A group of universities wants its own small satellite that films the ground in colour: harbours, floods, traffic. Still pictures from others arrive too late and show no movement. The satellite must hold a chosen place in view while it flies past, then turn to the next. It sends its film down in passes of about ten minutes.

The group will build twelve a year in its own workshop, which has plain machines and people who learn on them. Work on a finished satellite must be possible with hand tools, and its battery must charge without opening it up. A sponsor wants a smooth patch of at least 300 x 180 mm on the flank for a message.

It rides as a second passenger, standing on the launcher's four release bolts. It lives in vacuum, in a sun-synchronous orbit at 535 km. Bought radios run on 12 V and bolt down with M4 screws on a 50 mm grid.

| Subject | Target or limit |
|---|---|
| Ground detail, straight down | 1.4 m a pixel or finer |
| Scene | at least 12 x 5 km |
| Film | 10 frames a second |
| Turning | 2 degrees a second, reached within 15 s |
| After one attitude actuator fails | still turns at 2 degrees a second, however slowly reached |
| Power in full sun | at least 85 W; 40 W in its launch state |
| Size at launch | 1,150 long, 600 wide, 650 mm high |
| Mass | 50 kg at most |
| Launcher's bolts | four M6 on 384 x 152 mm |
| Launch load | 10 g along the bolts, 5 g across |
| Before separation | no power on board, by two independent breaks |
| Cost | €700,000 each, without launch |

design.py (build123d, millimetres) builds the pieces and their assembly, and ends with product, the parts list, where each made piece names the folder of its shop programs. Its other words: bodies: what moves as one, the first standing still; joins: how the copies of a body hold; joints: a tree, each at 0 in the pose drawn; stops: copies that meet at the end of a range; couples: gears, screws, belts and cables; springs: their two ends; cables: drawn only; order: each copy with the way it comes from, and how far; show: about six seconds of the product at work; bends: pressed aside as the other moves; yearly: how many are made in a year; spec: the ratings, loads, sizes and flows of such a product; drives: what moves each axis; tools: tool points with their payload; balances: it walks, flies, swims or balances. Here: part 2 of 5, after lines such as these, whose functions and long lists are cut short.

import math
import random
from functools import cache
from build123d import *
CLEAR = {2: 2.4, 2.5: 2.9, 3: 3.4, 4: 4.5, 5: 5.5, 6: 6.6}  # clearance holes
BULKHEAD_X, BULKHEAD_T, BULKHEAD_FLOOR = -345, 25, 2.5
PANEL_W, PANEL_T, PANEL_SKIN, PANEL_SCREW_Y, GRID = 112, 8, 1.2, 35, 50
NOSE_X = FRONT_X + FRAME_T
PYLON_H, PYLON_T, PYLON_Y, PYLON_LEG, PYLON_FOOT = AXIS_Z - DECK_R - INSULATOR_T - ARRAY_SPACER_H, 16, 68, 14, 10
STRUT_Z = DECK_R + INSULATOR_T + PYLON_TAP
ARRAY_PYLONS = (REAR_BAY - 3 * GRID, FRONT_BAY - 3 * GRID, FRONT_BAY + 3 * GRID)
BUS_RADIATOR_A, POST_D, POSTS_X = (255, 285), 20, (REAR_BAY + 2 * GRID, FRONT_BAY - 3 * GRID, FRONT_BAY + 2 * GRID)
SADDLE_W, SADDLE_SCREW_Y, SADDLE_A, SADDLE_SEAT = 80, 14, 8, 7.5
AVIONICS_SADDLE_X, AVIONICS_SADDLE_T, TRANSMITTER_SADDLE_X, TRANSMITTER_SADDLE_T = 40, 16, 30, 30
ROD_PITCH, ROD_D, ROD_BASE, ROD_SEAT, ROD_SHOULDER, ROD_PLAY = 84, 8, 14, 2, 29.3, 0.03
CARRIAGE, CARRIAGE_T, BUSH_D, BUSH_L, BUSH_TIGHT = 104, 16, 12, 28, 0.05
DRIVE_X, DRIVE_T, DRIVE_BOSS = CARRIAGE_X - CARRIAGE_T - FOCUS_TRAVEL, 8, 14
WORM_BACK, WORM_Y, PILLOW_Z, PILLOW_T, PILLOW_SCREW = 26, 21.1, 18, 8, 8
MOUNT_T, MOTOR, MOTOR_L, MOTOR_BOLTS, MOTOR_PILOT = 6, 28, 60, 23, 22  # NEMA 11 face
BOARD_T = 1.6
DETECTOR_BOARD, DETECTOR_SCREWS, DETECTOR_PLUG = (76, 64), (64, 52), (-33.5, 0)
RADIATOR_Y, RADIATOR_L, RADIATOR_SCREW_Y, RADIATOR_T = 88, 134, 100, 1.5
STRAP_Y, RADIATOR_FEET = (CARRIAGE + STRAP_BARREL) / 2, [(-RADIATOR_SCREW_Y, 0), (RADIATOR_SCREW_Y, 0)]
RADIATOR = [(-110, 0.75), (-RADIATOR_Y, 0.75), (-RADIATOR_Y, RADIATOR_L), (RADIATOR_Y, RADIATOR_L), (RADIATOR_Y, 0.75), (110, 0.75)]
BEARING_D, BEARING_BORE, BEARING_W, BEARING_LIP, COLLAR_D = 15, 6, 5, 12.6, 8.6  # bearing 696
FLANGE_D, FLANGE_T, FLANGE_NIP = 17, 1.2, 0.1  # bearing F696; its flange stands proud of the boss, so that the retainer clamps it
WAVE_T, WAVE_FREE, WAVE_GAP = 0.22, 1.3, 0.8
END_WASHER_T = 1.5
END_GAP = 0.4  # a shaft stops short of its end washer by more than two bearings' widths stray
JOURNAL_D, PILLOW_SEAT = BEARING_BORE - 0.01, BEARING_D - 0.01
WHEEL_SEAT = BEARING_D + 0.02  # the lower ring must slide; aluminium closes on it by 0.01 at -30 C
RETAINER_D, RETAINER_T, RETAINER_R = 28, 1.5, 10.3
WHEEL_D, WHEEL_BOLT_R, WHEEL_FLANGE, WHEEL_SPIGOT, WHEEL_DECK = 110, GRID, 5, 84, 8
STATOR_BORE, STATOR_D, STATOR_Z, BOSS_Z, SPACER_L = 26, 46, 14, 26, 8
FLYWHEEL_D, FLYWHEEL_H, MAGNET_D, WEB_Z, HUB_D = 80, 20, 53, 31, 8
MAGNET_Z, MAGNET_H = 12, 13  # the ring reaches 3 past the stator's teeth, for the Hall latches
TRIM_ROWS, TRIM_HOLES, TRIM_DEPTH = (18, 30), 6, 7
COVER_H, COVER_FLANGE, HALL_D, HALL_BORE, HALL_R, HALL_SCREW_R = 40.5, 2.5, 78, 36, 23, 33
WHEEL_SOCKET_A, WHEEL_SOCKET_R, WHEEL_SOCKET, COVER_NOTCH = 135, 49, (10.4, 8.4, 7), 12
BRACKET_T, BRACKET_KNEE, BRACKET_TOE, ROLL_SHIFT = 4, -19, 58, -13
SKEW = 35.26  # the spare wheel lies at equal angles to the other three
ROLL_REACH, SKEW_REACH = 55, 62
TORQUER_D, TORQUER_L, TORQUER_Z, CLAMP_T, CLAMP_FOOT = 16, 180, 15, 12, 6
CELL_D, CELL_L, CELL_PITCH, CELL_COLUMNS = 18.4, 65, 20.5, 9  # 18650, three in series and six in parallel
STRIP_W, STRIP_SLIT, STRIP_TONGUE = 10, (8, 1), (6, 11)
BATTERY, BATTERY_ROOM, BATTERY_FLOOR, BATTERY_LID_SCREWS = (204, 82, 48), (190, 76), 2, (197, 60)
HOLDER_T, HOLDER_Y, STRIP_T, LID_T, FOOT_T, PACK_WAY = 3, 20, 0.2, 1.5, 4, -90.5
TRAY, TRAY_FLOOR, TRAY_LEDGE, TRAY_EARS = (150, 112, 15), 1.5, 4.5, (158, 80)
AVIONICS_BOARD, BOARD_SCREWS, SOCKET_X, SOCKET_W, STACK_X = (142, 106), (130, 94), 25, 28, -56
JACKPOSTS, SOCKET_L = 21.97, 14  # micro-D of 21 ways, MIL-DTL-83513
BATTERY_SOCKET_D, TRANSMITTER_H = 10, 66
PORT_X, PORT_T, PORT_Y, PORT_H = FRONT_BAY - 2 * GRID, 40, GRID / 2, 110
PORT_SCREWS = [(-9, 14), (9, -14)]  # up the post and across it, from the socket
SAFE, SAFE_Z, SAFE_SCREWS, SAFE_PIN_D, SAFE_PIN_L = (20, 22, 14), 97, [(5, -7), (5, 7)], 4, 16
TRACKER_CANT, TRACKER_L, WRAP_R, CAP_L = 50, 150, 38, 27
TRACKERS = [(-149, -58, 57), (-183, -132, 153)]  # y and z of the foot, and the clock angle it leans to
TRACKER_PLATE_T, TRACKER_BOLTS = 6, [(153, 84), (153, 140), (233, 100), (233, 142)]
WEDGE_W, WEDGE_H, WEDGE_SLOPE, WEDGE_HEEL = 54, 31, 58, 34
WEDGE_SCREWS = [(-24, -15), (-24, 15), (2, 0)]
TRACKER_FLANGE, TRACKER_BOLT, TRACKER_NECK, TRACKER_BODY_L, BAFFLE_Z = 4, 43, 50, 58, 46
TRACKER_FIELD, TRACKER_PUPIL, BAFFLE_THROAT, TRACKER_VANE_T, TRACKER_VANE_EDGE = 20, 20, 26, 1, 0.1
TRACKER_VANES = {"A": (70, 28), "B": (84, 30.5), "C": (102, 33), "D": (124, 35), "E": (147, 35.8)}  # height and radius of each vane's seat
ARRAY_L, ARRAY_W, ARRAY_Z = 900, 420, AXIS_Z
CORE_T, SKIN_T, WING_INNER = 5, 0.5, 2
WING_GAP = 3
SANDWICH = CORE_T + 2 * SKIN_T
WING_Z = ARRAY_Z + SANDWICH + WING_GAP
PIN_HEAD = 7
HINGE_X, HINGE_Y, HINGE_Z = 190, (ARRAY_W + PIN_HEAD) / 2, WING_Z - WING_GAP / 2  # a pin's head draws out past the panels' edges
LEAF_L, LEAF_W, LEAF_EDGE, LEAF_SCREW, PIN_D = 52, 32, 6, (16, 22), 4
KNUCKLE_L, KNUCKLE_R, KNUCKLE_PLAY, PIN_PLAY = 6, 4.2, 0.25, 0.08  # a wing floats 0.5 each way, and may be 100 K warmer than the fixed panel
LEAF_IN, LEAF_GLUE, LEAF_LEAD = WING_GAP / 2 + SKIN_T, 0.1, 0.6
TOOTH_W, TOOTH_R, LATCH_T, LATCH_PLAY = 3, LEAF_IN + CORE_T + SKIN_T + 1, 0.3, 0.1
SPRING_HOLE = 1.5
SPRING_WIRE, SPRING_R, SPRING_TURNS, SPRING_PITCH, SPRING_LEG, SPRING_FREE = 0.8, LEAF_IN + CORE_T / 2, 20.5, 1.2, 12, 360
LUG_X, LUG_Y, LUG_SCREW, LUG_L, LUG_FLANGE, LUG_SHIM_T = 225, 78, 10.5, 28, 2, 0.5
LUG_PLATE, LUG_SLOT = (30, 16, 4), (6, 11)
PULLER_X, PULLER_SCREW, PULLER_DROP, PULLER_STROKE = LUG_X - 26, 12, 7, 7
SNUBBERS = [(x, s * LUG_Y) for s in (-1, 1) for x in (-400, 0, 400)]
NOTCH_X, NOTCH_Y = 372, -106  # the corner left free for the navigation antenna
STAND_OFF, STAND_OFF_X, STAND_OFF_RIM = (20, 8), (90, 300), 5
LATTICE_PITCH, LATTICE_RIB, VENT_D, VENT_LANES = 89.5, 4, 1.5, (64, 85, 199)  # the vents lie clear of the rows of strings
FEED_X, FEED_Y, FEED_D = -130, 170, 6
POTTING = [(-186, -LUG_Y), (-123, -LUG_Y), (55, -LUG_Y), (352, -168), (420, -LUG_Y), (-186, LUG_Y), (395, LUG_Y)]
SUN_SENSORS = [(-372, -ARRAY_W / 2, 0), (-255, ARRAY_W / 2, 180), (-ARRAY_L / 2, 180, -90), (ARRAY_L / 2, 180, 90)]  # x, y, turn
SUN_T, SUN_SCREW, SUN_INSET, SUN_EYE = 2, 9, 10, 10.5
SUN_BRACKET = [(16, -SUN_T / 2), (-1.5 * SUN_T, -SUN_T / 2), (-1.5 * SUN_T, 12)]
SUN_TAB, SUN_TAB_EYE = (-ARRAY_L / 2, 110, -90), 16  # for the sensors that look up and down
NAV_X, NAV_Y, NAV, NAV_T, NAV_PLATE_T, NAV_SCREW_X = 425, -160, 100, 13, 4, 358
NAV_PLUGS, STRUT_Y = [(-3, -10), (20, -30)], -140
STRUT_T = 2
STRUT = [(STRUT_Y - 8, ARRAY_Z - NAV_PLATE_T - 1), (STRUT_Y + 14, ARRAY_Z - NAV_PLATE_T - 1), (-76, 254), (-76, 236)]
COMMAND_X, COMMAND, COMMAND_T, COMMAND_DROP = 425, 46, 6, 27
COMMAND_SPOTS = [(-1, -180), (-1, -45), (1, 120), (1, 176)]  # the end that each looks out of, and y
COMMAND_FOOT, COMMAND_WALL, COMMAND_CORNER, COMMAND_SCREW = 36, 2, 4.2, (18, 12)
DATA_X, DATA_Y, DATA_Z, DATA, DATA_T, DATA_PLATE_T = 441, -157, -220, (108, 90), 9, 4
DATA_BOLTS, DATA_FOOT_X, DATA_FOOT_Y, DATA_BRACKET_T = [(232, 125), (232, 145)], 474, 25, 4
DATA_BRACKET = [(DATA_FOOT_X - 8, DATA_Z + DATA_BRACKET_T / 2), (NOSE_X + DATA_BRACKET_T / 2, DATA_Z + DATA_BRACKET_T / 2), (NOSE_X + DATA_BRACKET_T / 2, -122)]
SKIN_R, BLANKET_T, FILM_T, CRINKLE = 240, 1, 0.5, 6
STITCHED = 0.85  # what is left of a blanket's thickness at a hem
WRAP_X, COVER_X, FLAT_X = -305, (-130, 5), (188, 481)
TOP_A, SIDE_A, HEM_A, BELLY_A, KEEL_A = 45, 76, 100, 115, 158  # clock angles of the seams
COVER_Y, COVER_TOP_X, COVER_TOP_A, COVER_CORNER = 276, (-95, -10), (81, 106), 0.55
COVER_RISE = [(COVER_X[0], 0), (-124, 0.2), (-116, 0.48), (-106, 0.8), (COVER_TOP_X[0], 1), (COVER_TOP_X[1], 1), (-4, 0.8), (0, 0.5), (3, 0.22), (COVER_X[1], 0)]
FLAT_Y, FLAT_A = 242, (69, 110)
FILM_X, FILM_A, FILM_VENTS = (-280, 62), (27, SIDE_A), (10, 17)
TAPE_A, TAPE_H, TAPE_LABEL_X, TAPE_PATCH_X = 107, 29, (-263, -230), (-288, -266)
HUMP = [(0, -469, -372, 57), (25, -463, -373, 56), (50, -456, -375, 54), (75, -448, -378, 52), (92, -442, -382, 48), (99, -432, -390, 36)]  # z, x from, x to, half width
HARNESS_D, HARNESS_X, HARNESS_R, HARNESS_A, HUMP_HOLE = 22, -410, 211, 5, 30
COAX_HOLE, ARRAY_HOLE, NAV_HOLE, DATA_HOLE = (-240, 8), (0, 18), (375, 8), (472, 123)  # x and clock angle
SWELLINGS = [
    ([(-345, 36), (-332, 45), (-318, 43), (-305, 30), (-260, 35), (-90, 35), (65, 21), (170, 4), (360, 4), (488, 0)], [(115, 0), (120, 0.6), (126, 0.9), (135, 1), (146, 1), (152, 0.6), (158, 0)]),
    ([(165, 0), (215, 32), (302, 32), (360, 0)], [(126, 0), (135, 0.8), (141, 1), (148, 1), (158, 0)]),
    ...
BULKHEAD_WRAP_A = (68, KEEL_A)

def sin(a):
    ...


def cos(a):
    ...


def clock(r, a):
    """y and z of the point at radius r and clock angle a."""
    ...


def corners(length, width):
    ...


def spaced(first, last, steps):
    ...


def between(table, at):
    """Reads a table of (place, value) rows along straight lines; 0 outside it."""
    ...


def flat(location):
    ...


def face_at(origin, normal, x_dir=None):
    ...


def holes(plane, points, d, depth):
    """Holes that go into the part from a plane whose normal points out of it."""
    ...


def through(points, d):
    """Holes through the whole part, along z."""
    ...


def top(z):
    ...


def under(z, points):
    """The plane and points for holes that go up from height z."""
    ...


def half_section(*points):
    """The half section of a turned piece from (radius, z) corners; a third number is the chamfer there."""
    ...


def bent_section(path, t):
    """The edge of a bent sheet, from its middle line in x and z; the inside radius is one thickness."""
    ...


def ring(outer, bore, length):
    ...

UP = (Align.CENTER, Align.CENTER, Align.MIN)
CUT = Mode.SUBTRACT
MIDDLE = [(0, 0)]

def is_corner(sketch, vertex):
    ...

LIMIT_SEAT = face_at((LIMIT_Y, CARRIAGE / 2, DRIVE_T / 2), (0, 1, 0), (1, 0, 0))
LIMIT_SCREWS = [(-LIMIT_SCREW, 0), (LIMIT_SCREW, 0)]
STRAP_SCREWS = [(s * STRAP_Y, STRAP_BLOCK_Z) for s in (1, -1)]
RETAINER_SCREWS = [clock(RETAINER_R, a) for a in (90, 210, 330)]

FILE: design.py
@cache
def make_drive_plate():
    """Stands on the guide rods and is the carriage's rear stop; its boss holds the lead screw's bearings"""
    with BuildPart() as part:
        with BuildSketch():
            RectangleRounded(CARRIAGE, CARRIAGE, 10)
        extrude(amount=DRIVE_T)
        Cylinder(RETAINER_D / 2, DRIVE_BOSS, align=UP)
        through(MIDDLE, BEARING_LIP)
        holes(top(DRIVE_BOSS), MIDDLE, BEARING_D, 2 * BEARING_W)
        holes(top(DRIVE_BOSS), RETAINER_SCREWS, 2, 7)
        through(corners(ROD_PITCH, ROD_PITCH), CLEAR[4])
        pillows = [(x - WORM_Y, y) for x, y in corners(2 * PILLOW_SCREW, 2 * PILLOW_Z + PILLOW_T)]
        through(pillows, CLEAR[3])
        holes(*under(0, pillows), 6.5, 3.5)
        holes(face_at((-WORM_Y, CARRIAGE / 2, DRIVE_T / 2), (0, 1, 0), (1, 0, 0)), [(-PILLOW_SCREW, 0), (PILLOW_SCREW, 0)], 3, 10)
        holes(LIMIT_SEAT, LIMIT_SCREWS, 2, 8)
    return part.part


@cache
def make_worm_pillow():
    """Holds one bearing of the worm"""
    reach = WORM_BACK - DRIVE_T
    with BuildPart() as part:
        with BuildSketch():
            Circle(12)
            Rectangle(reach, 24, align=(Align.MIN, Align.CENTER))
        extrude(amount=-PILLOW_T)
        through(MIDDLE, BEARING_LIP)
        holes(top(0), MIDDLE, PILLOW_SEAT, BEARING_W)
        holes(face_at((reach, 0, -PILLOW_T / 2), (1, 0, 0), (0, 1, 0)), [(-PILLOW_SCREW, 0), (PILLOW_SCREW, 0)], 3, 9)
    return part.part


@cache
def make_motor_mount():
    """NEMA 11 face: pilot 22, M2.5 on 23 square"""
    with BuildPart() as part:
        with BuildSketch():
            with Locations((WORM_BACK, 0)):
                RectangleRounded(WORM_BACK + 16, 32, 3, align=(Align.MAX, Align.CENTER))
        extrude(amount=MOUNT_T)
        through(MIDDLE, MOTOR_PILOT + 0.1)
        through(corners(MOTOR_BOLTS, MOTOR_BOLTS), CLEAR[2.5])
        through([(WORM_BACK - DRIVE_T / 2, s * PILLOW_SCREW) for s in (-1, 1)], CLEAR[3])
    return part.part


@cache
def make_coupling():
    """Joins the motor shaft to the worm by two set screws"""
    with BuildPart() as part:
        revolve(half_section((3, 0), (7, 0, 0.4), (7, 18, 0.4), (2.5, 18), (2.5, 8.5), (3, 8.5)), Axis.Z)
        holes(face_at((-7, 0, 0), (-1, 0, 0), (0, 0, 1)), [(4, 0), (14, 0)], 3, 7)
    return part.part


@cache
def make_bearing_retainer():
    """Holds the outer rings of a pair of 696 bearings"""
    with BuildPart() as part:
        Cylinder(RETAINER_D / 2, RETAINER_T, align=UP)
        through(MIDDLE, BEARING_LIP)
        through(RETAINER_SCREWS, CLEAR[2])
    return part.part


@cache
def make_radiator():
    """Bridges the focal plane on thermal washers, takes the end blocks of the detector's heat straps, and sheds 6 W through a window in the blanket"""
    with BuildPart() as part:
        extrude(bent_section(RADIATOR, RADIATOR_T), 60, both=True)
        with BuildSketch(Plane.YZ):
            Polygon((-22, -1), (22, -1), (22, 12), (60, 80), (60, RADIATOR_L + 1), (-60, RADIATOR_L + 1), (-60, 80), (-22, 12), align=None)
        extrude(amount=120, both=True, mode=Mode.INTERSECT)
        through(RADIATOR_FEET + STRAP_SCREWS, CLEAR[4])
    return part.part


def bare_board(size, screws, d):
    with BuildPart() as part:
        with BuildSketch():
            RectangleRounded(*size, 3)
        extrude(amount=BOARD_T)
        through(corners(*screws), d)
    return part.part


@cache
def make_detector_board():
    """Carries the image sensor"""
    return bare_board(DETECTOR_BOARD, DETECTOR_SCREWS, 2.7)


# ---------------------------------------------------------------- reaction wheels
WHEEL_BOLTS = [clock(WHEEL_BOLT_R, a) for a in range(0, 360, 90)]
COVER_SCREWS = [clock(WHEEL_BOLT_R, a) for a in (45, 225)]
HALL_SCREWS = [clock(HALL_SCREW_R, WHEEL_SOCKET_A + a) for a in (25, 205)]
TRIMS = [face_at((FLYWHEEL_D / 2 * cos(a), FLYWHEEL_D / 2 * sin(a), z), (cos(a), sin(a), 0)) for z in TRIM_ROWS for a in range(0, 360, 360 // TRIM_HOLES)]


@cache
def make_wheel_base():
    """Its boss holds the stator and both bearings: the upper by its flange, the lower sliding in a greased seat on a wave spring"""
    spigot, boss, crown, floor = WHEEL_SPIGOT / 2 - 0.03, STATOR_BORE / 2 - 0.02, BOSS_Z - FLANGE_NIP, WHEEL_DECK - WAVE_GAP
    with BuildPart() as part:
        revolve(half_section((BEARING_LIP / 2, 0), (WHEEL_D / 2, 0, 0.4), (WHEEL_D / 2, WHEEL_FLANGE), (spigot, WHEEL_FLANGE), (spigot, WHEEL_DECK, 0.5), (17, WHEEL_DECK), (17, STATOR_Z), (boss, STATOR_Z), (boss, crown, 0.4),
                             (FLANGE_D / 2 + 0.1, crown), (FLANGE_D / 2 + 0.1, BOSS_Z - FLANGE_T), (WHEEL_SEAT / 2, BOSS_Z - FLANGE_T, 0.3), (WHEEL_SEAT / 2, floor), (BEARING_LIP / 2, floor)), Axis.Z)
        through(WHEEL_BOLTS, CLEAR[4])
        through(COVER_SCREWS, 3)
        through(HALL_SCREWS, 2)
        holes(top(crown), RETAINER_SCREWS, 2, 7)
    return part.part


NOTCH_Z = WHEEL_DECK + BOARD_T + 0.4


@cache
def make_wheel_cover():
    """Keeps dust off the flywheel; its notch comes down over the Hall board's tab"""
    bore, deck = WHEEL_SPIGOT / 2, WHEEL_FLANGE + COVER_FLANGE
    with BuildPart() as part:
        revolve(half_section((bore, WHEEL_FLANGE, 0.4), (WHEEL_D / 2, WHEEL_FLANGE), (WHEEL_D / 2, deck), (bore + 2, deck), (bore + 2, COVER_H, 1), (0, COVER_H), (0, COVER_H - 1.5), (bore, COVER_H - 1.5)), Axis.Z)
        through(WHEEL_BOLTS, CLEAR[4])
        through(COVER_SCREWS, CLEAR[3])
        with Locations(Rot(0, 0, WHEEL_SOCKET_A)):
            Box(COVER_NOTCH, WHEEL_D, NOTCH_Z, align=(Align.CENTER, Align.MIN, Align.MIN), mode=CUT)
    return part.part


@cache
def make_flywheel():
    """A bell round the motor, with the magnet ring bonded against a shoulder. The rotor is balanced in its own bearings to G0.4 (0.35 g mm),
    by trim screws in two rows of holes"""
    rim, seat, shoulder = STATOR_Z + FLYWHEEL_H, MAGNET_D / 2 + 0.015, MAGNET_Z + MAGNET_H
    with BuildPart() as part:
        revolve(half_section((seat, STATOR_Z, 0.4), (FLYWHEEL_D / 2, STATOR_Z, 0.5), (FLYWHEEL_D / 2, rim, 0.5), (8, rim), (8, rim + 3), (HUB_D / 2, rim + 3), (HUB_D / 2, WEB_Z),
                             (MAGNET_D / 2 - 1, WEB_Z), (MAGNET_D / 2 - 1, shoulder), (seat, shoulder)), Axis.Z)
        for trim in TRIMS:
            holes(trim, MIDDLE, 3, TRIM_DEPTH)
    return part.part


@cache
def make_wheel_shaft():
    """Pressed into the flywheel up to its flange; the end screw clamps the inner rings against the collar"""
    end, tip, seat = WHEEL_DECK + END_GAP, STATOR_Z + FLYWHEEL_H + 3, HUB_D / 2 + 0.02
    with BuildPart() as part:
        revolve(half_section((0, end), (JOURNAL_D / 2, end, 0.3), (JOURNAL_D / 2, BOSS_Z), (COLLAR_D / 2, BOSS_Z), (COLLAR_D / 2, WEB_Z - 3), (6, WEB_Z - 3), (6, WEB_Z), (seat, WEB_Z), (seat, tip, 0.4), (0, tip)), Axis.Z)
        holes(*under(end, MIDDLE), 3, 8)
    return part.part


@cache
def make_inner_spacer():
    """Between the inner rings of a wheel"""
    return ring(COLLAR_D, BEARING_BORE + 0.1, SPACER_L)


@cache
def make_end_washer():
    """Thick enough to carry the end screw's pull across a bore of 6"""
    return ring(COLLAR_D, CLEAR[3], END_WASHER_T)


@cache
def make_hall_board():
    """Senses the magnet ring of a wheel; its tab carries the socket outside the cover, so that no lead lies near the rim"""
    with BuildPart() as part:
        with BuildSketch() as outline:
            Circle(HALL_D / 2)
            with Locations(Rot(0, 0, WHEEL_SOCKET_A)):
                Rectangle(COVER_NOTCH - 0.6, WHEEL_SOCKET_R + WHEEL_SOCKET[2] / 2, align=(Align.CENTER, Align.MIN))
            fillet([v for v in outline.vertices() if is_corner(outline.sketch, v)], 1)
        extrude(amount=BOARD_T)
        through(MIDDLE, HALL_BORE)
        through(HALL_SCREWS, 2.2)
    return part.part


def bracket_path(slope, reach, width):
    length = reach + width / 2
    return [(BRACKET_TOE, BRACKET_T / 2), (BRACKET_KNEE, BRACKET_T / 2), (BRACKET_KNEE - length * cos(slope), BRACKET_T / 2 + length * sin(slope))]


def bracket_seat(slope, reach, shift, side):
    """The plane that a wheel stands on: side is 1 inside the bend and -1 outside."""
    normal = Vector(sin(slope), 0, cos(slope)) * side
    return face_at(Vector(BRACKET_KNEE - reach * cos(slope), shift, BRACKET_T / 2 + reach * sin(slope)) + normal * BRACKET_T / 2, normal, (0, 1, 0))


def wheel_bracket(slope, reach, shift, side, rows, width):
    seat, along = bracket_seat(slope, reach, shift, side), Vector(-cos(slope), 0, sin(slope))
    with BuildPart() as part:
        extrude(Pos(0, shift, 0) * bent_section(bracket_path(slope, reach, width), BRACKET_T), width / 2, both=True)
        with BuildSketch(seat.offset(1)):
            Rectangle(width + 2, width / 2 + 1, align=(Align.CENTER, Align.MIN if seat.y_dir.dot(along) > 0 else Align.MAX))
            Circle(width / 2, mode=CUT)
        extrude(amount=-BRACKET_T - 2, mode=CUT)
        holes(seat, [clock(WHEEL_BOLT_R, a) for a in range(45, 360, 90)], 4, BRACKET_T)
        holes(seat, MIDDLE, 50, BRACKET_T)
        holes(top(BRACKET_T), [(x, y) for x in (0, GRID) for y in rows], CLEAR[4], BRACKET_T)
    return part.part


ROLL_FEET, SKEW_FEET, SKEW_W = (-GRID, 0), (-GRID, GRID), 2 * GRID + 16


@cache
def make_roll_bracket():
    """Stands the roll wheel upright under the raised cover"""
    return wheel_bracket(90, ROLL_REACH, ROLL_SHIFT, -1, ROLL_FEET, WHEEL_D)


@cache
def make_skew_bracket():
    """Tilts the spare wheel"""
    return wheel_bracket(SKEW, SKEW_REACH, 0, 1, SKEW_FEET, SKEW_W)


# ---------------------------------------------------------------- equipment
@cache
def make_torquer_clamp():
    """The rod is potted in its eye"""
    with BuildPart() as part:
        with BuildSketch() as side:
            Rectangle(GRID + 12, CLAMP_FOOT, align=(Align.CENTER, Align.MIN))
            Rectangle(24, TORQUER_Z, align=(Align.CENTER, Align.MIN))
            with Locations((0, TORQUER_Z)):
                Circle(12)
            fillet([v for v in side.vertices() if abs(v.X) < 13 and abs(v.Y - CLAMP_FOOT) < 0.01], 4.5)
        extrude(amount=CLAMP_T / 2, both=True)
        through([(0, TORQUER_Z)], TORQUER_D + 0.2)
        holes(Plane.XZ, [(-GRID / 2, 0), (GRID / 2, 0)], CLEAR[4], CLAMP_FOOT)
    return part.part


BATTERY_SOCKET = (-BATTERY[0] / 2, 0, BATTERY[2] / 2 + 1)
CELLS = [((i - (CELL_COLUMNS - 1) / 2) * CELL_PITCH, j * CELL_PITCH / 2) for i in range(CELL_COLUMNS) for j in (-1, 1)]


@cache
def make_battery_tray():
    """Holds the pack, its heater and its protection module, and stands on thermal washers"""
    with BuildPart() as part:
        with BuildSketch():
            RectangleRounded(*BATTERY[:2], 4)
        extrude(amount=BATTERY[2])
        with BuildSketch():
            RectangleRounded(BATTERY[0], PANEL_W, 4)
        extrude(amount=FOOT_T)
        with BuildSketch(top(BATTERY_FLOOR)):
            RectangleRounded(*BATTERY_ROOM, 6.5)
        extrude(amount=BATTERY[2], mode=CUT)
        through(corners(2 * GRID, 2 * GRID), CLEAR[4])
        holes(top(BATTERY[2]), corners(*BATTERY_LID_SCREWS), 3, 10)
        holes(face_at(BATTERY_SOCKET, (-1, 0, 0)), MIDDLE, BATTERY_SOCKET_D, 8)
    return part.part


@cache
def make_battery_lid():
    """Closes the battery tray"""
    with BuildPart() as part:
        extrude(rounded(*BATTERY[:2], 4), LID_T)
        through(corners(*BATTERY_LID_SCREWS), CLEAR[3])
    return part.part


def rounded(length, width, r):
    with BuildSketch() as sketch:
        RectangleRounded(length, width, r)
    return sketch.sketch


@cache
def make_cell_holder():
    """The cells are bonded into two of these"""
    with BuildPart() as part:
        Box(BATTERY_ROOM[0] - 0.2, BATTERY[2] - BATTERY_FLOOR - 0.2, HOLDER_T)
        through(CELLS, CELL_D + 0.4)
        through([(PACK_WAY, 0)], 5)
    return part.part


def strip_tongue(columns):
    """The root of a strip's tongue, between its first two cells."""
    return (1 - columns / 2) * CELL_PITCH, -CELL_PITCH / 2


def cell_strip(columns):
    """A ladder of nickel-plated steel. It is spot welded to each cell on either side of a slit, which sends the weld's current through the cap;
    its lead is soldered to the tongue beforehand, away from the cells."""
    with BuildPart() as part:
        with BuildSketch():
            RectangleRounded((columns - 1) * CELL_PITCH + STRIP_W, CELL_PITCH + STRIP_W, 3)
            with Locations(strip_tongue(columns)):
                RectangleRounded(*STRIP_TONGUE, 1, align=(Align.CENTER, Align.MAX))
            with GridLocations(CELL_PITCH, 0, columns - 1, 1):
                RectangleRounded(CELL_PITCH - STRIP_W, CELL_PITCH - STRIP_W, 2, mode=CUT)
            with GridLocations(CELL_PITCH, CELL_PITCH, columns, 2):
                SlotOverall(*STRIP_SLIT, mode=CUT)
        extrude(amount=STRIP_T)
    return part.part


@cache
def make_series_strip():
    """Joins two groups of six cells"""
    return cell_strip(6)


@cache
def make_terminal_strip():
    """One pole of the pack"""
    return cell_strip(3)


def tray_outline():
    with BuildSketch() as sketch:
        RectangleRounded(*TRAY[:2], 5)
        with GridLocations(0, TRAY_EARS[1], 1, 2):
            SlotCenterToCenter(TRAY_EARS[0], 10)
        fillet([v for v in sketch.vertices() if abs(abs(v.X) - TRAY[0] / 2) < 0.01 and abs(abs(abs(v.Y) - TRAY_EARS[1] / 2) - 5) < 0.01], 3.5)
    return sketch.sketch


@cache
def make_avionics_tray():
    """One for each board; the next tray closes the notches over the sockets"""
    with BuildPart() as part:
        extrude(tray_outline(), TRAY[2])
        extrude(Pos(0, 0, TRAY_LEDGE) * rounded(TRAY[0] - 4, TRAY[1] - 4, 4), TRAY[2], mode=CUT)
        extrude(Pos(0, 0, TRAY_FLOOR) * rounded(TRAY[0] - 4, BOARD_SCREWS[1] - 10, 4), TRAY[2], mode=CUT)
        extrude(Pos(STACK_X, 0) * rounded(10, 46, 4), TRAY[2], mode=CUT)
        for x in (-SOCKET_X, SOCKET_X):  # room for the sockets' tails and screws
            extrude(Pos(x, 0, TRAY_FLOOR) * rounded(SOCKET_W + 2, TRAY[1] - 4, 4), TRAY[2], mode=CUT)
        with Locations(*[(x, 0, TRAY_LEDGE + BOARD_T) for x in (-SOCKET_X, SOCKET_X)]):
            Box(SOCKET_W + 0.4, TRAY[1] + 2, TRAY[2], align=UP, mode=CUT)
        through(corners(*TRAY_EARS), CLEAR[3])
        through(corners(*BOARD_SCREWS), 2.5)
    return part.part


@cache
def make_avionics_base():
    """Takes the stack of trays to the grid of a panel"""
    with BuildPart() as part:
        extrude(rounded(4 * GRID + 16, PANEL_W + 4, 6), FOOT_T)
        through(corners(4 * GRID, 2 * GRID), CLEAR[4])
        through(corners(*TRAY_EARS), 3)
    return part.part


@cache
def make_avionics_lid():
    """Closes the top tray, and carries two saddles"""
    with BuildPart() as part:
        extrude(tray_outline(), LID_T)
        through(corners(*TRAY_EARS), CLEAR[3])
        through(corners(2 * AVIONICS_SADDLE_X, 2 * SADDLE_SCREW_Y), CLEAR[4])
    return part.part


STACK_PINS = [(i, 19 - 2 * k) for k in range(20) for i in (-1, 1)]
SOCKET_SCREWS = [(k * JACKPOSTS / 2, -SOCKET_L / 2) for k in (-1, 1)]
SOCKETS = [Pos(x, s * TRAY[1] / 2) * Rot(0, 0, 90 - 90 * s) for s in (-1, 1) for x in (-SOCKET_X, SOCKET_X)]


def avionics_board():
    with BuildPart() as part:
        add(bare_board(AVIONICS_BOARD, BOARD_SCREWS, 2.7))
        through([flat(socket * Pos(*p)) for socket in SOCKETS for p in SOCKET_SCREWS], 2.2)
        through([(STACK_X + x, y) for x, y in STACK_PINS], 0.8)
    return part.part


@cache
def make_power_board():
    """Lowest in the stack"""
    return avionics_board()


@cache
def make_interface_board():
    """Second in the stack"""
    return avionics_board()


@cache
def make_computer_board():
    """On top of the stack"""
    return avionics_board()


PORT_Z = PORT_H - 16
PORT_FACE = face_at((-10, PORT_Z, 0), (-1, 0, 0), (0, 1, 0))
SAFE_FACE = face_at((0, SAFE_Z, PORT_T / 2), (0, 0, 1), (1, 0, 0))


@cache
def make_port_post():
    """Brings the charging socket and the safe switch out through the blanket."""
    with BuildPart() as part:
        with BuildSketch() as side:
            Rectangle(GRID + 12, CLAMP_FOOT, align=(Align.CENTER, Align.MIN))
            Rectangle(20, PORT_H, align=(Align.CENTER, Align.MIN))
            fillet([v for v in side.vertices() if abs(v.X) < 11 and abs(v.Y - CLAMP_FOOT) < 0.01], 8.5)
        extrude(amount=PORT_T / 2, both=True)
        holes(Plane.XZ, [(-GRID / 2, 0), (GRID / 2, 0)], CLEAR[4], CLAMP_FOOT)
        holes(PORT_FACE, MIDDLE, 12, 20)
        holes(PORT_FACE, PORT_SCREWS, 3, 9)
        holes(SAFE_FACE, SAFE_SCREWS, 3, 9)
    return part.part


# ---------------------------------------------------------------- star trackers
WEDGE_SEAT = face_at((0, WEDGE_H, 0), (sin(TRACKER_CANT), cos(TRACKER_CANT), 0), (cos(TRACKER_CANT), -sin(TRACKER_CANT), 0))


def on_wedge(tracker, ahead, aside):
    """y and z of a point of a wedge's foot."""
    y, z, a = tracker
    return y - ahead * sin(a) + aside * cos(a), z + ahead * cos(a) + aside * sin(a)


def tracker_plate_outline(margin):
    bolts, (upper, lower) = [clock(*b) for b in TRACKER_BOLTS], TRACKERS
    points = [bolts[0], bolts[2], on_wedge(lower, 8, WEDGE_W / 2 - 6), bolts[3], bolts[1], on_wedge(upper, 6 - WEDGE_HEEL, WEDGE_W / 2 - 6)]
    with BuildSketch() as sketch:
        Polygon(*points, align=None)
        offset(amount=margin)
    return sketch.sketch


@cache
def make_tracker_plate():
    """Ties both trackers to the bulkhead; z = 0 is its outer face"""
    with BuildPart() as part:
        extrude(tracker_plate_outline(7), TRACKER_PLATE_T, dir=(0, 0, 1))
        through([clock(*b) for b in TRACKER_BOLTS], CLEAR[4])
        with Locations(*[(*on_wedge(t, *s), TRACKER_PLATE_T) for t in TRACKERS for s in WEDGE_SCREWS]):
            CounterSinkHole(CLEAR[4] / 2, 4.5, counter_sink_angle=90)
    return part.part


@cache
def make_tracker_wedge():
    """Cants a tracker away from the optical axis."""
    low, high = [WEDGE_SEAT.from_local_coords((s * WEDGE_SLOPE / 2, 0)) for s in (1, -1)]
    with BuildPart() as part:
        with BuildSketch():
            Polygon((-WEDGE_HEEL, 0), (low.X, 0), (low.X, low.Y), (high.X, high.Y), (-WEDGE_HEEL, 40), align=None)
        extrude(amount=WEDGE_W / 2, both=True)
        through([(-16, 26)], 18)
        holes(Plane.XZ, WEDGE_SCREWS, 4, 12)
        holes(WEDGE_SEAT, corners(TRACKER_BOLT, TRACKER_BOLT), 3, 9)
    return part.part


TRACKER_SOCKET_Z = 9.5


@cache
def make_tracker_body():
    """Holds the sensor head from below and the objective from above"""
    neck = TRACKER_NECK / 2 - 0.03
    with BuildPart() as part:
        revolve(half_section((21, 0, 0.4), (35, 0), (35, TRACKER_FLANGE), (neck + 1, TRACKER_FLANGE), (neck + 1, BAFFLE_Z), (neck, BAFFLE_Z), (neck, TRACKER_BODY_L, 0.5), (17.05, TRACKER_BODY_L, 0.4), (17.05, 28), (21, 28)), Axis.Z)
        through(corners(TRACKER_BOLT, TRACKER_BOLT), CLEAR[3])
        holes(face_at((0, neck + 1, TRACKER_SOCKET_Z), (0, 1, 0)), MIDDLE, 6, 6)
    return part.part


@cache
def make_tracker_baffle():
    """Each step of its bore seats a vane"""
    mouth, r = TRACKER_L - 2, WRAP_R - BLANKET_T - 0.3
    heights, walls = zip((BAFFLE_Z + 12, BAFFLE_THROAT), *TRACKER_VANES.values())
    steps = [(wall, z) for wall, *ends in zip(walls, heights, (*heights[1:], mouth)) for z in ends]
    with BuildPart() as part:
        revolve(half_section((TRACKER_NECK / 2, BAFFLE_Z), (29, BAFFLE_Z), (29, BAFFLE_Z + 14), (r, mouth - 30), (r, mouth), *steps[::-1], (TRACKER_NECK / 2, BAFFLE_Z + 12)), Axis.Z)
        for s in (-1, 1):
            holes(face_at((0, s * 29, BAFFLE_Z + 6), (0, s, 0)), MIDDLE, 3, 6)
    return part.part


def vane_opening(letter):
    """The radius that lets the whole field reach the objective."""
    return TRACKER_PUPIL / 2 + (TRACKER_VANES[letter][0] - TRACKER_BODY_L) * sin(TRACKER_FIELD / 2) / cos(TRACKER_FIELD / 2)


@cache
def make_tracker_vane(letter):
    """A knife edge, bevelled towards the mouth. The five hide from the objective all of the wall that a sun 45 degrees or more off the axis lights"""
    edge, rim = vane_opening(letter), TRACKER_VANES[letter][1] - 0.05
    with BuildPart() as part:
        revolve(half_section((edge, 0), (rim, 0), (rim, TRACKER_VANE_T), (edge + 1.5, TRACKER_VANE_T), (edge, TRACKER_VANE_EDGE)), Axis.Z)
    return part.part


# ---------------------------------------------------------------- solar array
def sun_place(x, y, turn):
    return Pos(x, y) * Rot(0, 0, turn + 90)


SUN_SCREWS = [flat(sun_place(*s) * Pos(SUN_INSET, k * SUN_SCREW)) for s in [*SUN_SENSORS, SUN_TAB] for k in (-1, 1)]

COMMAND_SCREWS = [(end * (COMMAND_X - COMMAND_SCREW[0]), y + k * COMMAND_SCREW[1]) for end, y in COMMAND_SPOTS for k in (-1, 1)]
NAV_SCREWS = [(NAV_SCREW_X, NAV_Y + k * 35) for k in (-1, 0, 1)]
PULLER_SCREWS = [(x, y + k * PULLER_SCREW) for x, y in corners(2 * PULLER_X, 2 * LUG_Y) for k in (-1, 1)]
CENTRE_TAPS = SUN_SCREWS + COMMAND_SCREWS + NAV_SCREWS + PULLER_SCREWS
PYLON_SCREWS = [(x, s * PYLON_Y) for x in ARRAY_PYLONS for s in (-1, 1)]


def leaf_screws(sides):
    return [(i * HINGE_X + k * LEAF_SCREW[0], s * (HINGE_Y - LEAF_SCREW[1])) for s in sides for i in (-1, 1) for k in (-1, 1)]


def lug_screws(side):
    return [(i * LUG_X + k * LUG_SCREW, side * LUG_Y) for i in (-1, 1) for k in (-1, 1)]


def sandwich_outline(side):
    """The outline of the fixed panel (side 0), the near wing (-1) or the far wing (1)."""
    sides = (side,) if side else (-1, 1)
    with BuildSketch() as sketch:
        with Locations((0, side * (ARRAY_W / 2 + WING_INNER) / 2)):
            Rectangle(ARRAY_L, ARRAY_W / 2 - WING_INNER if side else ARRAY_W)
        with Locations((NOTCH_X, NOTCH_Y)):
            Rectangle(NAV, NAV + 10, align=(Align.MIN, Align.MAX), mode=CUT)
        with Locations(*[(i * HINGE_X, s * HINGE_Y) for i in (-1, 1) for s in sides]):
            Rectangle(LEAF_L + 6, 16, mode=CUT)
        with Locations(*[(i * LUG_X, s * (LUG_Y - 0.75 * (not side))) for i in (-1, 1) for s in sides]):
            Rectangle(LUG_SLOT[0], LUG_SLOT[1] + 3.5 * (not side), mode=CUT)
        if side:  # the wing swings round a sun sensor
            with Locations(SUN_SENSORS[side > 0][:2]):
                Rectangle(34, 30, mode=CUT)
    return sketch.sketch


def feeds(side):
    return [(FEED_X, s * FEED_Y) for s in ((side,) if side else (-1, 1))]


@cache
def lattice_windows(side):
    """The cells of a lattice that is solid wherever a screw, a hinge or a feed-through sits."""
    sides = (side,) if side else (-1, 1)
    with BuildSketch() as windows:
        for s in sides:
            for first, last in ((7 if side else 2, LUG_Y - 2), (LUG_Y + 2, 140), (144, ARRAY_W / 2 - 5)):
                with Locations((0, s * (first + last) / 2)):
                    with GridLocations(LATTICE_PITCH, 0, 10, 1):
                        Rectangle(LATTICE_PITCH - LATTICE_RIB, last - first)
        pads = [(i * HINGE_X, s * HINGE_Y, LEAF_L + 14, 2 * LEAF_W + 14) for i in (-1, 1) for s in sides]
        pads += [(i * (LUG_X - 10), s * LUG_Y, 64, 38) for i in (-1, 1) for s in sides]
        pads += [(ARRAY_L / 2, -ARRAY_W / 2, 2 * (ARRAY_L / 2 - NAV_SCREW_X + 8), 2 * (ARRAY_W / 2 + NOTCH_Y + 6))]
        pads += [(x, y, 46, 42) for x, y, _ in (SUN_SENSORS[:2] if side else [*SUN_SENSORS, SUN_TAB])]
        pads += [(x - 10, y, 36, 16) for x, y in feeds(side)]
        if not side:
            pads += [(x, y, 26, 26) for x, y in PYLON_SCREWS] + [(end * ARRAY_L / 2, y, 102, 42) for end, y in COMMAND_SPOTS]
        for x, y, length, width in pads:
            with Locations((x, y)):
                Rectangle(length, width, mode=CUT)
    return [f for f in windows.faces() if 2 * f.area / f.outer_wire().length > 8]


def vents(side):
    """A hole into each cell of the lattice lets its air out on the way up; on a wing none lies under a string, a snubber or a potting pad."""
    lanes = VENT_LANES if side else (*VENT_LANES, 150)
    spots = [(LATTICE_PITCH * (k - 4.5) + dx, s * y) for y in lanes for dx in (-30, 30, 0, -4) for k in range(10) for s in (-1, 1)]
    spots = [p for p in spots if all(math.dist(p, q) > 18 for q in SNUBBERS + POTTING)] if side else spots
    is_over = lambda window, x, y: all(window.is_inside((x + dx, y + dy)) for dx, dy in corners(2 * VENT_D, 2 * VENT_D))
    near = lambda window, middle: [p for p in spots if math.dist(p, middle) < LATTICE_PITCH and is_over(window, *p)]
    return [near(window, tuple(window.center())[:2])[0] for window in lattice_windows(side)]


def sandwich_core(side):
    with BuildPart() as part:
        extrude(sandwich_outline(side), CORE_T)
        extrude(lattice_windows(side), CORE_T, dir=(0, 0, 1), mode=CUT)
        with Locations(*[(i * HINGE_X, s * HINGE_Y) for i in (-1, 1) for s in ((side,) if side else (-1, 1))]):
            Box(LEAF_L + 0.4, 2 * LEAF_W + 0.4, CORE_T, align=UP, mode=CUT)
        through(lug_screws(side) if side else CENTRE_TAPS, 3)
        through(feeds(side), FEED_D + 0.2)
        if not side:
            with Locations(*[(*p, CORE_T) for p in PYLON_SCREWS]):
                CounterSinkHole(CLEAR[6] / 2, 6.25, counter_sink_angle=90)
    return part.part


def sandwich_skin(side, small=(), large=(), large_d=0, vented=True):
    with BuildPart() as part:
        extrude(sandwich_outline(side), SKIN_T)
        through(feeds(side), FEED_D + 0.2)
        if vented:
            through(vents(side), VENT_D)
        if small:
            through(small, CLEAR[3])
        if large:
            through(large, large_d)
    return part.part


@cache
def make_centre_core():
    """The lattice of the fixed panel, with the threads for all that hangs under it"""
    return sandwich_core(0)


@cache
def make_centre_back_skin():
    return sandwich_skin(0, CENTRE_TAPS + leaf_screws((-1, 1)), PYLON_SCREWS, CLEAR[6])


@cache
def make_centre_face_skin():
    """Carries the cells that the shut wings hide"""
    return sandwich_skin(0, (), PYLON_SCREWS, 14, vented=False)


@cache
def make_near_wing_core():
    """The lattice of the near wing"""
    return sandwich_core(-1)


@cache
def make_near_wing_skin():
    return sandwich_skin(-1, lug_screws(-1) + leaf_screws((-1,)))


@cache
def make_far_wing_core():
    """The lattice of the far wing"""
    return sandwich_core(1)


@cache
def make_far_wing_skin():
    return sandwich_skin(1, lug_screws(1) + leaf_screws((1,)))


SPRING_X = SPRING_TURNS * SPRING_PITCH / 2
INNER_KNUCKLE, TONGUE_TOP, TONGUE_FLOOR = LEAF_L / 2 - 2 * KNUCKLE_L, -LEAF_IN - LEAF_GLUE, LEAF_GLUE - LEAF_IN - CORE_T


@cache
def make_hinge_leaf():
    """Its tongue is bonded between a panel's skins, on a jig that holds both hinges in line.
    Each knuckle lies next to one of the other leaf, so that the pin is sheared
    and not bent; at 180 degrees their toes meet the other leaf's edge, and the tooth drops into the latch"""
    high, floor = TONGUE_TOP, TONGUE_FLOOR
    with BuildPart() as part:
        with Locations((0, LEAF_EDGE, high)):
            Box(LEAF_L, LEAF_W - LEAF_EDGE, high - floor, align=(Align.CENTER, Align.MIN, Align.MAX))
        chamfer(part.edges().filter_by(Axis.X).group_by(Axis.Y)[-1], LEAF_LEAD)
        with BuildSketch(Plane.YZ.offset(-LEAF_L / 2), Plane.YZ.offset(INNER_KNUCKLE)):
            Polygon((-LEAF_EDGE, floor), (LEAF_EDGE, floor), (LEAF_EDGE, high), (KNUCKLE_R, high), (KNUCKLE_R, KNUCKLE_R), (-KNUCKLE_R, KNUCKLE_R), (-KNUCKLE_R, high), (-LEAF_EDGE, high), align=None)
        extrude(amount=KNUCKLE_L - KNUCKLE_PLAY)
        with Locations((INNER_KNUCKLE, 0, -TOOTH_R)):
            Box(KNUCKLE_L - KNUCKLE_PLAY, TOOTH_W, TOOTH_R + floor, align=(Align.MIN, Align.MAX, Align.MIN))
        holes(Plane.YZ.offset(LEAF_L / 2), MIDDLE, PIN_D, LEAF_L)
        holes(face_at((SPRING_X, LEAF_EDGE, (SPRING_HOLE - SPRING_WIRE) / 2 - SPRING_R - 0.05), (0, -1, 0)), MIDDLE, SPRING_HOLE, 7)
        through([(k * LEAF_SCREW[0], LEAF_SCREW[1]) for k in (-1, 1)], 3)
    return part.part


@cache
def make_hinge_latch():
    """A spring strip under the fixed panel. The opening wing's toe lifts it by 2 with under 5 N mm, and its window
    snaps over the tooth, so that the wing neither bounces nor folds back; it is lifted by hand to stow the wing"""
    middle, window = -INNER_KNUCKLE - (KNUCKLE_L - KNUCKLE_PLAY) / 2, KNUCKLE_L + 1.5
    with BuildPart() as part:
        with BuildSketch():
            with Locations((0, LEAF_SCREW[1])):
                RectangleRounded(2 * LEAF_SCREW[0] + 14, 10, 2)
            with Locations((middle, -LEAF_EDGE - 0.5)):
                RectangleRounded(window + 6, LEAF_SCREW[1] + LEAF_EDGE + 5.5, 2, align=(Align.CENTER, Align.MIN))
            with Locations((middle, -LATCH_PLAY)):
                RectangleRounded(window, 10, 0.3, align=(Align.CENTER, Align.MIN), mode=CUT)
        extrude(amount=LATCH_T)
        through([(k * LEAF_SCREW[0], LEAF_SCREW[1]) for k in (-1, 1)], CLEAR[3])
    return part.part


@cache
def make_hinge_pin(stock=0):
    """Runs on a burnished film of molybdenum disulphide; with its clip off it draws out, and frees the wing.
    stock is what is left on for grinding. Groove for an E-clip DIN 6799 3.2"""
    r, end = (PIN_D - PIN_PLAY) / 2 + stock, LEAF_L + 2 * KNUCKLE_PLAY
    with BuildPart() as part:
        revolve(half_section((0, -1.2), (PIN_HEAD / 2, -1.2), (PIN_HEAD / 2, 0), (r, 0), (r, end), (1.6, end), (1.6, end + 0.65), (r, end + 0.65), (r, end + 2, 0.3), (0, end + 2)), Axis.Z)
    return part.part


@cache
def make_hinge_sleeve():
    return ring(2 * SPRING_R - SPRING_WIRE - 0.9, PIN_D + 0.1, LEAF_L - 4 * KNUCKLE_L - 2 * KNUCKLE_PLAY)


@cache
def make_hinge_spring():
    """Wound up by 360 degrees when the wing is shut and by 180 when it is open: 42 and 21 N mm, 900 MPa at most.
    Two open a weightless wing in 1.3 s; on the ground its weight must be taken off"""
    with BuildPart() as part:
        coil = Edge.make_helix(SPRING_PITCH, 2 * SPRING_X, SPRING_R)
        leg = Vector(0, -SPRING_LEG)
        path = Wire([Edge.make_line(coil @ 0 + leg, coil @ 0), coil, Edge.make_line(coil @ 1, coil @ 1 + leg)])
        with BuildSketch(face_at(path @ 0, path % 0)):
            Circle(SPRING_WIRE / 2)
        sweep(path=path, is_frenet=True, transition=Transition.TRANSFORMED)
    return part.part


@cache
def make_snubber():
    """Silicone foam. Squeezed by a quarter under the shut wing, it damps it and starts it off; three load each release pin with 15 N"""
    with BuildPart() as part:
        Cylinder(8, WING_GAP / 0.75, align=UP)
    return part.part


@cache
def make_stand_off():
    """A hard stop for the shut wing, which keeps 2 between the two faces of cells"""
    with BuildPart() as part:
        extrude(rounded(*STAND_OFF, 2), WING_GAP)
    return part.part


LUG_EYE = WING_Z + SANDWICH + LUG_SHIM_T - ARRAY_Z + PULLER_DROP
LUG_HOLES = [(-LUG_SCREW, 0), (LUG_SCREW, 0)]


@cache
def make_hold_down_lug():
    """Reaches through the wing and the fixed panel to a pin puller"""
    with BuildPart() as part:
        extrude(rounded(*LUG_PLATE), -LUG_FLANGE)
        extrude(rounded(4, 10, 1), LUG_L)
        through(LUG_HOLES, CLEAR[3])
        holes(Plane.YZ.offset(2), [(0, LUG_EYE)], 4.1, 4)
    return part.part


@cache
def make_lug_shim():
    """Lapped to size at each lug: it takes up the bond lines, so that the release pin holds the wing down on its stand-offs"""
    with BuildPart() as part:
        extrude(rounded(*LUG_PLATE), LUG_SHIM_T)
        extrude(rounded(*LUG_SLOT, 0.5), LUG_SHIM_T, mode=CUT)
        through(LUG_HOLES, CLEAR[3])
    return part.part


@cache
def make_sun_bracket():
    with BuildPart() as part:
        extrude(bent_section(SUN_BRACKET, SUN_T), 15, both=True)
        through([(SUN_INSET, k * SUN_SCREW) for k in (-1, 1)], CLEAR[3])
        holes(Plane.YZ, [(k * SUN_EYE, SANDWICH) for k in (-1, 1)], 2, 5)
    return part.part


TAB_EYES = [Pos(-SUN_TAB_EYE, -SUN_TAB_EYE), Pos(-SUN_TAB_EYE, SUN_TAB_EYE, -SUN_T) * Rot(180, 0, 0)]


@cache
def make_sun_tab():
    """Stands out behind the array with one sensor on each face"""
    with BuildPart() as part:
        extrude(Pos(-7, 0) * rounded(46, 4 * SUN_TAB_EYE, 3), -SUN_T)
        through([(SUN_INSET, k * SUN_SCREW) for k in (-1, 1)], CLEAR[3])
        through([flat(eye * Pos(0, k * SUN_EYE)) for eye in TAB_EYES for k in (-1, 1)], 2)
    return part.part


# ---------------------------------------------------------------- antenna mounts
NAV_BOLTS, COMMAND_BOLTS, DATA_SCREWS = corners(NAV - 10, NAV - 10), corners(COMMAND - 12, COMMAND - 12), corners(DATA[0] - 10, DATA[1] - 10)


@cache
def make_navigation_plate():
    with BuildPart() as part:
        extrude(Pos(-14, 0) * rounded(NAV + 32, NAV, 3), NAV_PLATE_T)
        through([(x - NAV_X, y - NAV_Y) for x, y in NAV_SCREWS], CLEAR[3])
        through(NAV_BOLTS + [(ARRAY_PYLONS[2] - NAV_X, STRUT_Y - NAV_Y)], 3)
        through(NAV_PLUGS, 11)
    return part.part


@cache
def make_strut():
    """Braces the navigation antenna to the front pylon; stainless, so that it passes little of the array's heat."""
    with BuildPart() as part:
        extrude(bent_section(STRUT, STRUT_T), 6, both=True)
        through([(STRUT_Y, 0)], CLEAR[3])
        holes(Plane.YZ.offset(-PYLON_Y), [(0, STRUT_Z)], CLEAR[3], 10)
    return part.part


@cache
def make_command_bracket():
    """A foot and a face, braced by two open webs."""
    wall, depth = COMMAND_WALL, COMMAND_DROP + COMMAND / 2
    with BuildPart() as part:
        with BuildSketch(Plane.XZ):
            Polygon((0, 0), (0, -depth), (2 * wall, -depth), (COMMAND_FOOT, -2 * wall), (COMMAND_FOOT, 0), align=None)
            with BuildSketch(Plane.XZ, mode=Mode.PRIVATE) as window:
                Polygon((5, -7), (5, 8 - depth), (COMMAND_FOOT - 6, -7), align=None)
                fillet(window.vertices(), 5.2)
            add(window.sketch_local, mode=CUT)
        extrude(amount=COMMAND / 2, both=True)
        with BuildSketch(Plane.YZ.offset(wall)):
            with Locations((0, -wall)):
                RectangleRounded(COMMAND - 2 * wall, 2 * depth, COMMAND_CORNER, align=(Align.CENTER, Align.MAX))
        extrude(amount=COMMAND_FOOT, mode=CUT)
        holes(top(0), [(COMMAND_SCREW[0], k * COMMAND_SCREW[1]) for k in (-1, 1)], CLEAR[3], wall)
        holes(Plane.YZ.offset(wall), [(y, z - COMMAND_DROP) for y, z in COMMAND_BOLTS], 2, wall)
        holes(Plane.YZ.offset(wall), [(0, -COMMAND_DROP)], 11, wall)
    return part.part


@cache
def make_data_bracket():
    """Hangs the data antenna from the front frame."""
    with BuildPart() as part:
        extrude(Pos(0, DATA_Y) * bent_section(DATA_BRACKET, DATA_BRACKET_T), DATA[1] / 2, both=True)
        holes(Plane.YZ.offset(NOSE_X + DATA_BRACKET_T), [clock(*b) for b in DATA_BOLTS], CLEAR[4], DATA_BRACKET_T)
        holes(Plane.YZ.offset(NOSE_X + DATA_BRACKET_T), [(DATA_Y - 14, DATA_Z + 34)], 34, DATA_BRACKET_T)
        through([(DATA_FOOT_X, DATA_Y + k * DATA_FOOT_Y) for k in (-1, 1)], 3)
    return part.part


@cache
def make_data_plate():
    with BuildPart() as part:
        extrude(rounded(*DATA, 3), DATA_PLATE_T)
        through(DATA_SCREWS, 3)
        through([(-20, -25)], 11)
        with Locations(*[Pos(DATA_FOOT_X - DATA_X, k * DATA_FOOT_Y) * Rot(180, 0, 0) for k in (-1, 1)]):
            CounterSinkHole(CLEAR[3] / 2, 3.4, counter_sink_angle=90)
    return part.part


# ---------------------------------------------------------------- blankets
def on_flat(x, a):
    return x >= FLAT_X[0] and FLAT_A[0] <= a <= FLAT_A[1]


def on_cover(x, a):
    return COVER_X[0] < x < COVER_X[1] and COVER_TOP_A[0] <= a <= COVER_TOP_A[1]


def skin_radius(x, a):
    """The outside of the blankets, before they crinkle."""
    if on_flat(x, a):
        return FLAT_Y / sin(a)
    if on_cover(x, a):
        is_corner = a in COVER_TOP_A and not COVER_TOP_X[0] < x < COVER_TOP_X[1]
        return SKIN_R + (COVER_Y / sin(a) - SKIN_R) * between(COVER_RISE, x) * (COVER_CORNER if is_corner else 1)
    return SKIN_R + sum(between(along, x) * between(about, a) for along, about in SWELLINGS)


def is_taut(x, a):
    """Where a sheet lies on the blanket, or it is drawn over a unit."""
    under_message = WRAP_X < x < FILM_X[1] + 25 and a < FILM_A[1] + 5
    under_belly_sheet = FILM_X[0] <= x <= FILM_X[1] and BELLY_A < a < KEEL_A
    under_tape = WRAP_X < x <= TAPE_LABEL_X[1] and a == TAPE_A
    return on_flat(x, a) or on_cover(x, a) or under_message or under_belly_sheet or under_tape or x > 370 and 132 < a < KEEL_A


def crinkled(stations, angles, seed, radius=skin_radius, taut=is_taut, depth=CRINKLE):
    """The outer and inner rows of points of a blanket, turned so that its middle lies on +z. Its hems are straight."""
    chance, middle, outer = random.Random(seed), (angles[0] + angles[-1]) / 2, []
    for i, x in enumerate(stations):
        outer.append([])
        for j, a in enumerate(angles):
            r, dx, da = radius(x, a), 0, 0
            if 0 < i < len(stations) - 1 and 0 < j < len(angles) - 1 and not taut(x, a):
                r += chance.uniform(0, depth)
                dx = chance.uniform(-0.3, 0.3) * min(x - stations[i - 1], stations[i + 1] - x)
                da = chance.uniform(-0.2, 0.2) * min(a - angles[j - 1], angles[j + 1] - a)
            outer[-1].append(Vector(x + dx, *clock(r, a + da - middle)))
    inner = []
    for i, row in enumerate(outer):
        inner.append([])
        for j, point in enumerate(row):
            alongs = [(outer[i + s][j] - point) * s for s in (-1, 1) if 0 <= i + s < len(outer)]
            abouts = [(row[j + s] - point) * s for s in (-1, 1) if 0 <= j + s < len(row)]
            normals = [u.cross(v).normalized() for u in alongs for v in abouts]
            off = angles[j] - middle  # the hems of a wide blanket are trimmed level with its pad's base
            inward = sum(normals, Vector()) if len(abouts) == 2 else Vector(0, off, 0) if abs(off) > 15 else Vector(0, *clock(-1, off))
            if len(alongs) == 1:
                inward = Vector(0, inward.Y, inward.Z)
            thickness = BLANKET_T * (STITCHED if len(abouts) == 1 and abs(off) > 15 else 1)
            inner[-1].append(point + inward * (thickness * len(normals) / sum(n.dot(inward) for n in normals)))
    return outer, inner


def blanket(rows):
    """Lofts a blanket through its rows."""
    with BuildPart() as part:
        add(Solid.make_loft([Wire.make_polygon(outer + inner[::-1]) for outer, inner in zip(*rows)], ruled=True), clean=False)
    return part.part


RIM_STATIONS = [BULKHEAD_X, -332, -318, WRAP_X]
SIDE_STATIONS = spaced(COVER_X[1], FLAT_X[0], 8) + spaced(FLAT_X[0], NOSE_X, 12)[1:]
SIDE_ANGLES = [TOP_A, 50, 55, 58, 63, FLAT_A[0], 73, *spaced(SIDE_A + 4, FLAT_A[1], 6), BELLY_A]
BELLY_ANGLES = [BELLY_A, 120, 126, 130, 135, 141, 146, 152, KEEL_A]
RIM_ANGLES = [BULKHEAD_WRAP_A[0], *spaced(74, 110, 6), *BELLY_ANGLES]
RIM_SPAN = (KEEL_A + BULKHEAD_WRAP_A[0]) / 2
# Stations and clock angles of each shaped blanket
PATCHES = {
    "side": (SIDE_STATIONS, SIDE_ANGLES),
    "rear side": (spaced(WRAP_X, COVER_X[0], 9), spaced(SIDE_A, HEM_A, 5)),
    "hem": (spaced(WRAP_X, COVER_X[0], 7), [*spaced(HEM_A, TAPE_A, 2), BELLY_A]),
    "cover": (sorted({x for x, _ in COVER_RISE} | {*spaced(*COVER_TOP_X, 5)}), [SIDE_A, *spaced(*COVER_TOP_A, 5), BELLY_A]),
    "belly": ([WRAP_X, *spaced(*FILM_X, 11), 96, 130, 165, 190, 215, 244, 273, 302, 331, 360, 385, 408, 430, 465, NOSE_X], BELLY_ANGLES),
    "under belly sheet": (spaced(*FILM_X, 11), BELLY_ANGLES),
    "far": (spaced(WRAP_X, NOSE_X, 20), spaced(360 - KEEL_A, BUS_RADIATOR_A[0], 8)),
    "far shoulder": (spaced(WRAP_X, NOSE_X, 20), spaced(BUS_RADIATOR_A[1], 360 - TOP_A, 4)),
    "bulkhead": (RIM_STATIONS, RIM_ANGLES),
    "rim": (RIM_STATIONS, spaced(360 - KEEL_A, 360 - KEEL_A + RIM_SPAN, 21)),
}


BELLY_HOLE_D = 14
BELLY_HOLE = Plane(Rot(DATA_HOLE[1] - (BELLY_A + KEEL_A) / 2, 0, 0) * Pos(DATA_HOLE[0], 0, SKIN_R + 20))


@cache
def patch_rows(name):
    return crinkled(*PATCHES[name], seed=name)


@cache
def belly_sheet_rows():
    """The sheet's inside is the belly's outside."""
    outer, inner = patch_rows("under belly sheet")
    return [[p * 2 - q for p, q in zip(*rows)] for rows in zip(outer, inner)], outer


@cache
def wrap_rows():
    """A third of a tracker's wrap, along x; it is smooth under the cap."""
    return crinkled(spaced(16, TRACKER_L - 2, 8), spaced(0, 120, 8), "wrap", lambda x, a: WRAP_R, lambda x, a: x > TRACKER_L - CAP_L - 12, 3)


def bag_rows(rings, seed, depth):
    """The outer and inner rings of a bag that is open below; its rim and its top are flat."""
    chance = random.Random(seed)
    outer = [[p + Vector(0, 0, chance.uniform(-depth, depth) if 0 < i < len(rings) - 1 else 0) for p in row] for i, row in enumerate(rings)]
    inner = []
    for i, row in enumerate(outer):
        inner.append([])
        for j, point in enumerate(row):
            rise = (outer[i + 1][j] - point).normalized() + (point - outer[i - 1][j]).normalized() if 0 < i < len(outer) - 1 else Vector(0, 0, 1)
            inward = rise.cross(row[(j + 1) % len(row)] - row[j - 1]).normalized()
            inner[-1].append(point + (inward if i < len(outer) - 1 else inward * 0.4 - Vector(0, 0, 1)) * BLANKET_T)
    return outer, inner


def bag(rows):
    with BuildPart() as part:
        add(Solid.make_loft([Wire.make_polygon(row) for row in rows[0]], ruled=True), clean=False)
        add(Solid.make_loft([Wire.make_polygon(row) for row in [[p - Vector(0, 0, 1) for p in rows[1][0]], *rows[1]]], ruled=True), clean=False, mode=CUT)
    return part.part


@cache
def hump_rows():
    square = lambda u: math.copysign(abs(u) ** 0.45, u)
    return bag_rows([[Vector((first + last) / 2 + (last - first) / 2 * square(cos(a)), half * square(sin(a)), z) for a in spaced(9, 351, 19)] for z, first, last, half in HUMP], "hump", 3)


@cache
def cap_rows():
    r = WRAP_R + BLANKET_T - 0.15
    return bag_rows([[Vector(q * cos(a), q * sin(a), z) for a in range(0, 360, 15)] for q, z in ((r, 0), (r, CAP_L + 1), (r - 6, CAP_L + 5), (18, CAP_L + 6), (6, CAP_L + 7))], "cap", 1.2)


@cache
def make_side_blanket():
    return blanket(patch_rows("side"))


@cache
def make_rear_side_blanket():
    return blanket(patch_rows("rear side"))


@cache
def make_hem_blanket():
    return blanket(patch_rows("hem"))


@cache
def make_raised_cover():
    return blanket(patch_rows("cover"))


@cache
def make_belly_blanket():
    with BuildPart() as part:
        add(blanket(patch_rows("belly")), clean=False)
        holes(BELLY_HOLE, MIDDLE, BELLY_HOLE_D, 30)
    return part.part


@cache
def make_belly_sheet():
    """A second smooth sheet, as long as the message sheet."""
    return blanket(belly_sheet_rows())


@cache
def make_far_blanket():
    return blanket(patch_rows("far"))


@cache
def make_far_shoulder_blanket():
    """Above the far side's radiators"""
    return blanket(patch_rows("far shoulder"))


@cache
def make_bulkhead_blanket():
    return blanket(patch_rows("bulkhead"))


@cache
def make_rim_blanket():
    return blanket(patch_rows("rim"))


@cache
def make_tracker_wrap():
    return blanket(wrap_rows())


@cache
def make_tracker_cap():
    """Its band holds it on the wrap; it comes off before the launch."""
    return bag(cap_rows())


@cache
def make_hump_blanket():
    """The camera's harness leaves through its top."""
    with BuildPart() as part:
        add(bag(hump_rows()), clean=False)
        through([(HARNESS_X, clock(HARNESS_R, HARNESS_A)[0])], HUMP_HOLE)
    return part.part


def leg_slots(stations, y, length, width):
    a = math.degrees(math.asin(y / SKIN_R))
    with Locations(*[Rot(s * a, 0, 0) * Pos(x, 0, SKIN_R) for x in stations for s in (-1, 1)]):
        Box(length + 2, width + 3, 20, mode=CUT)
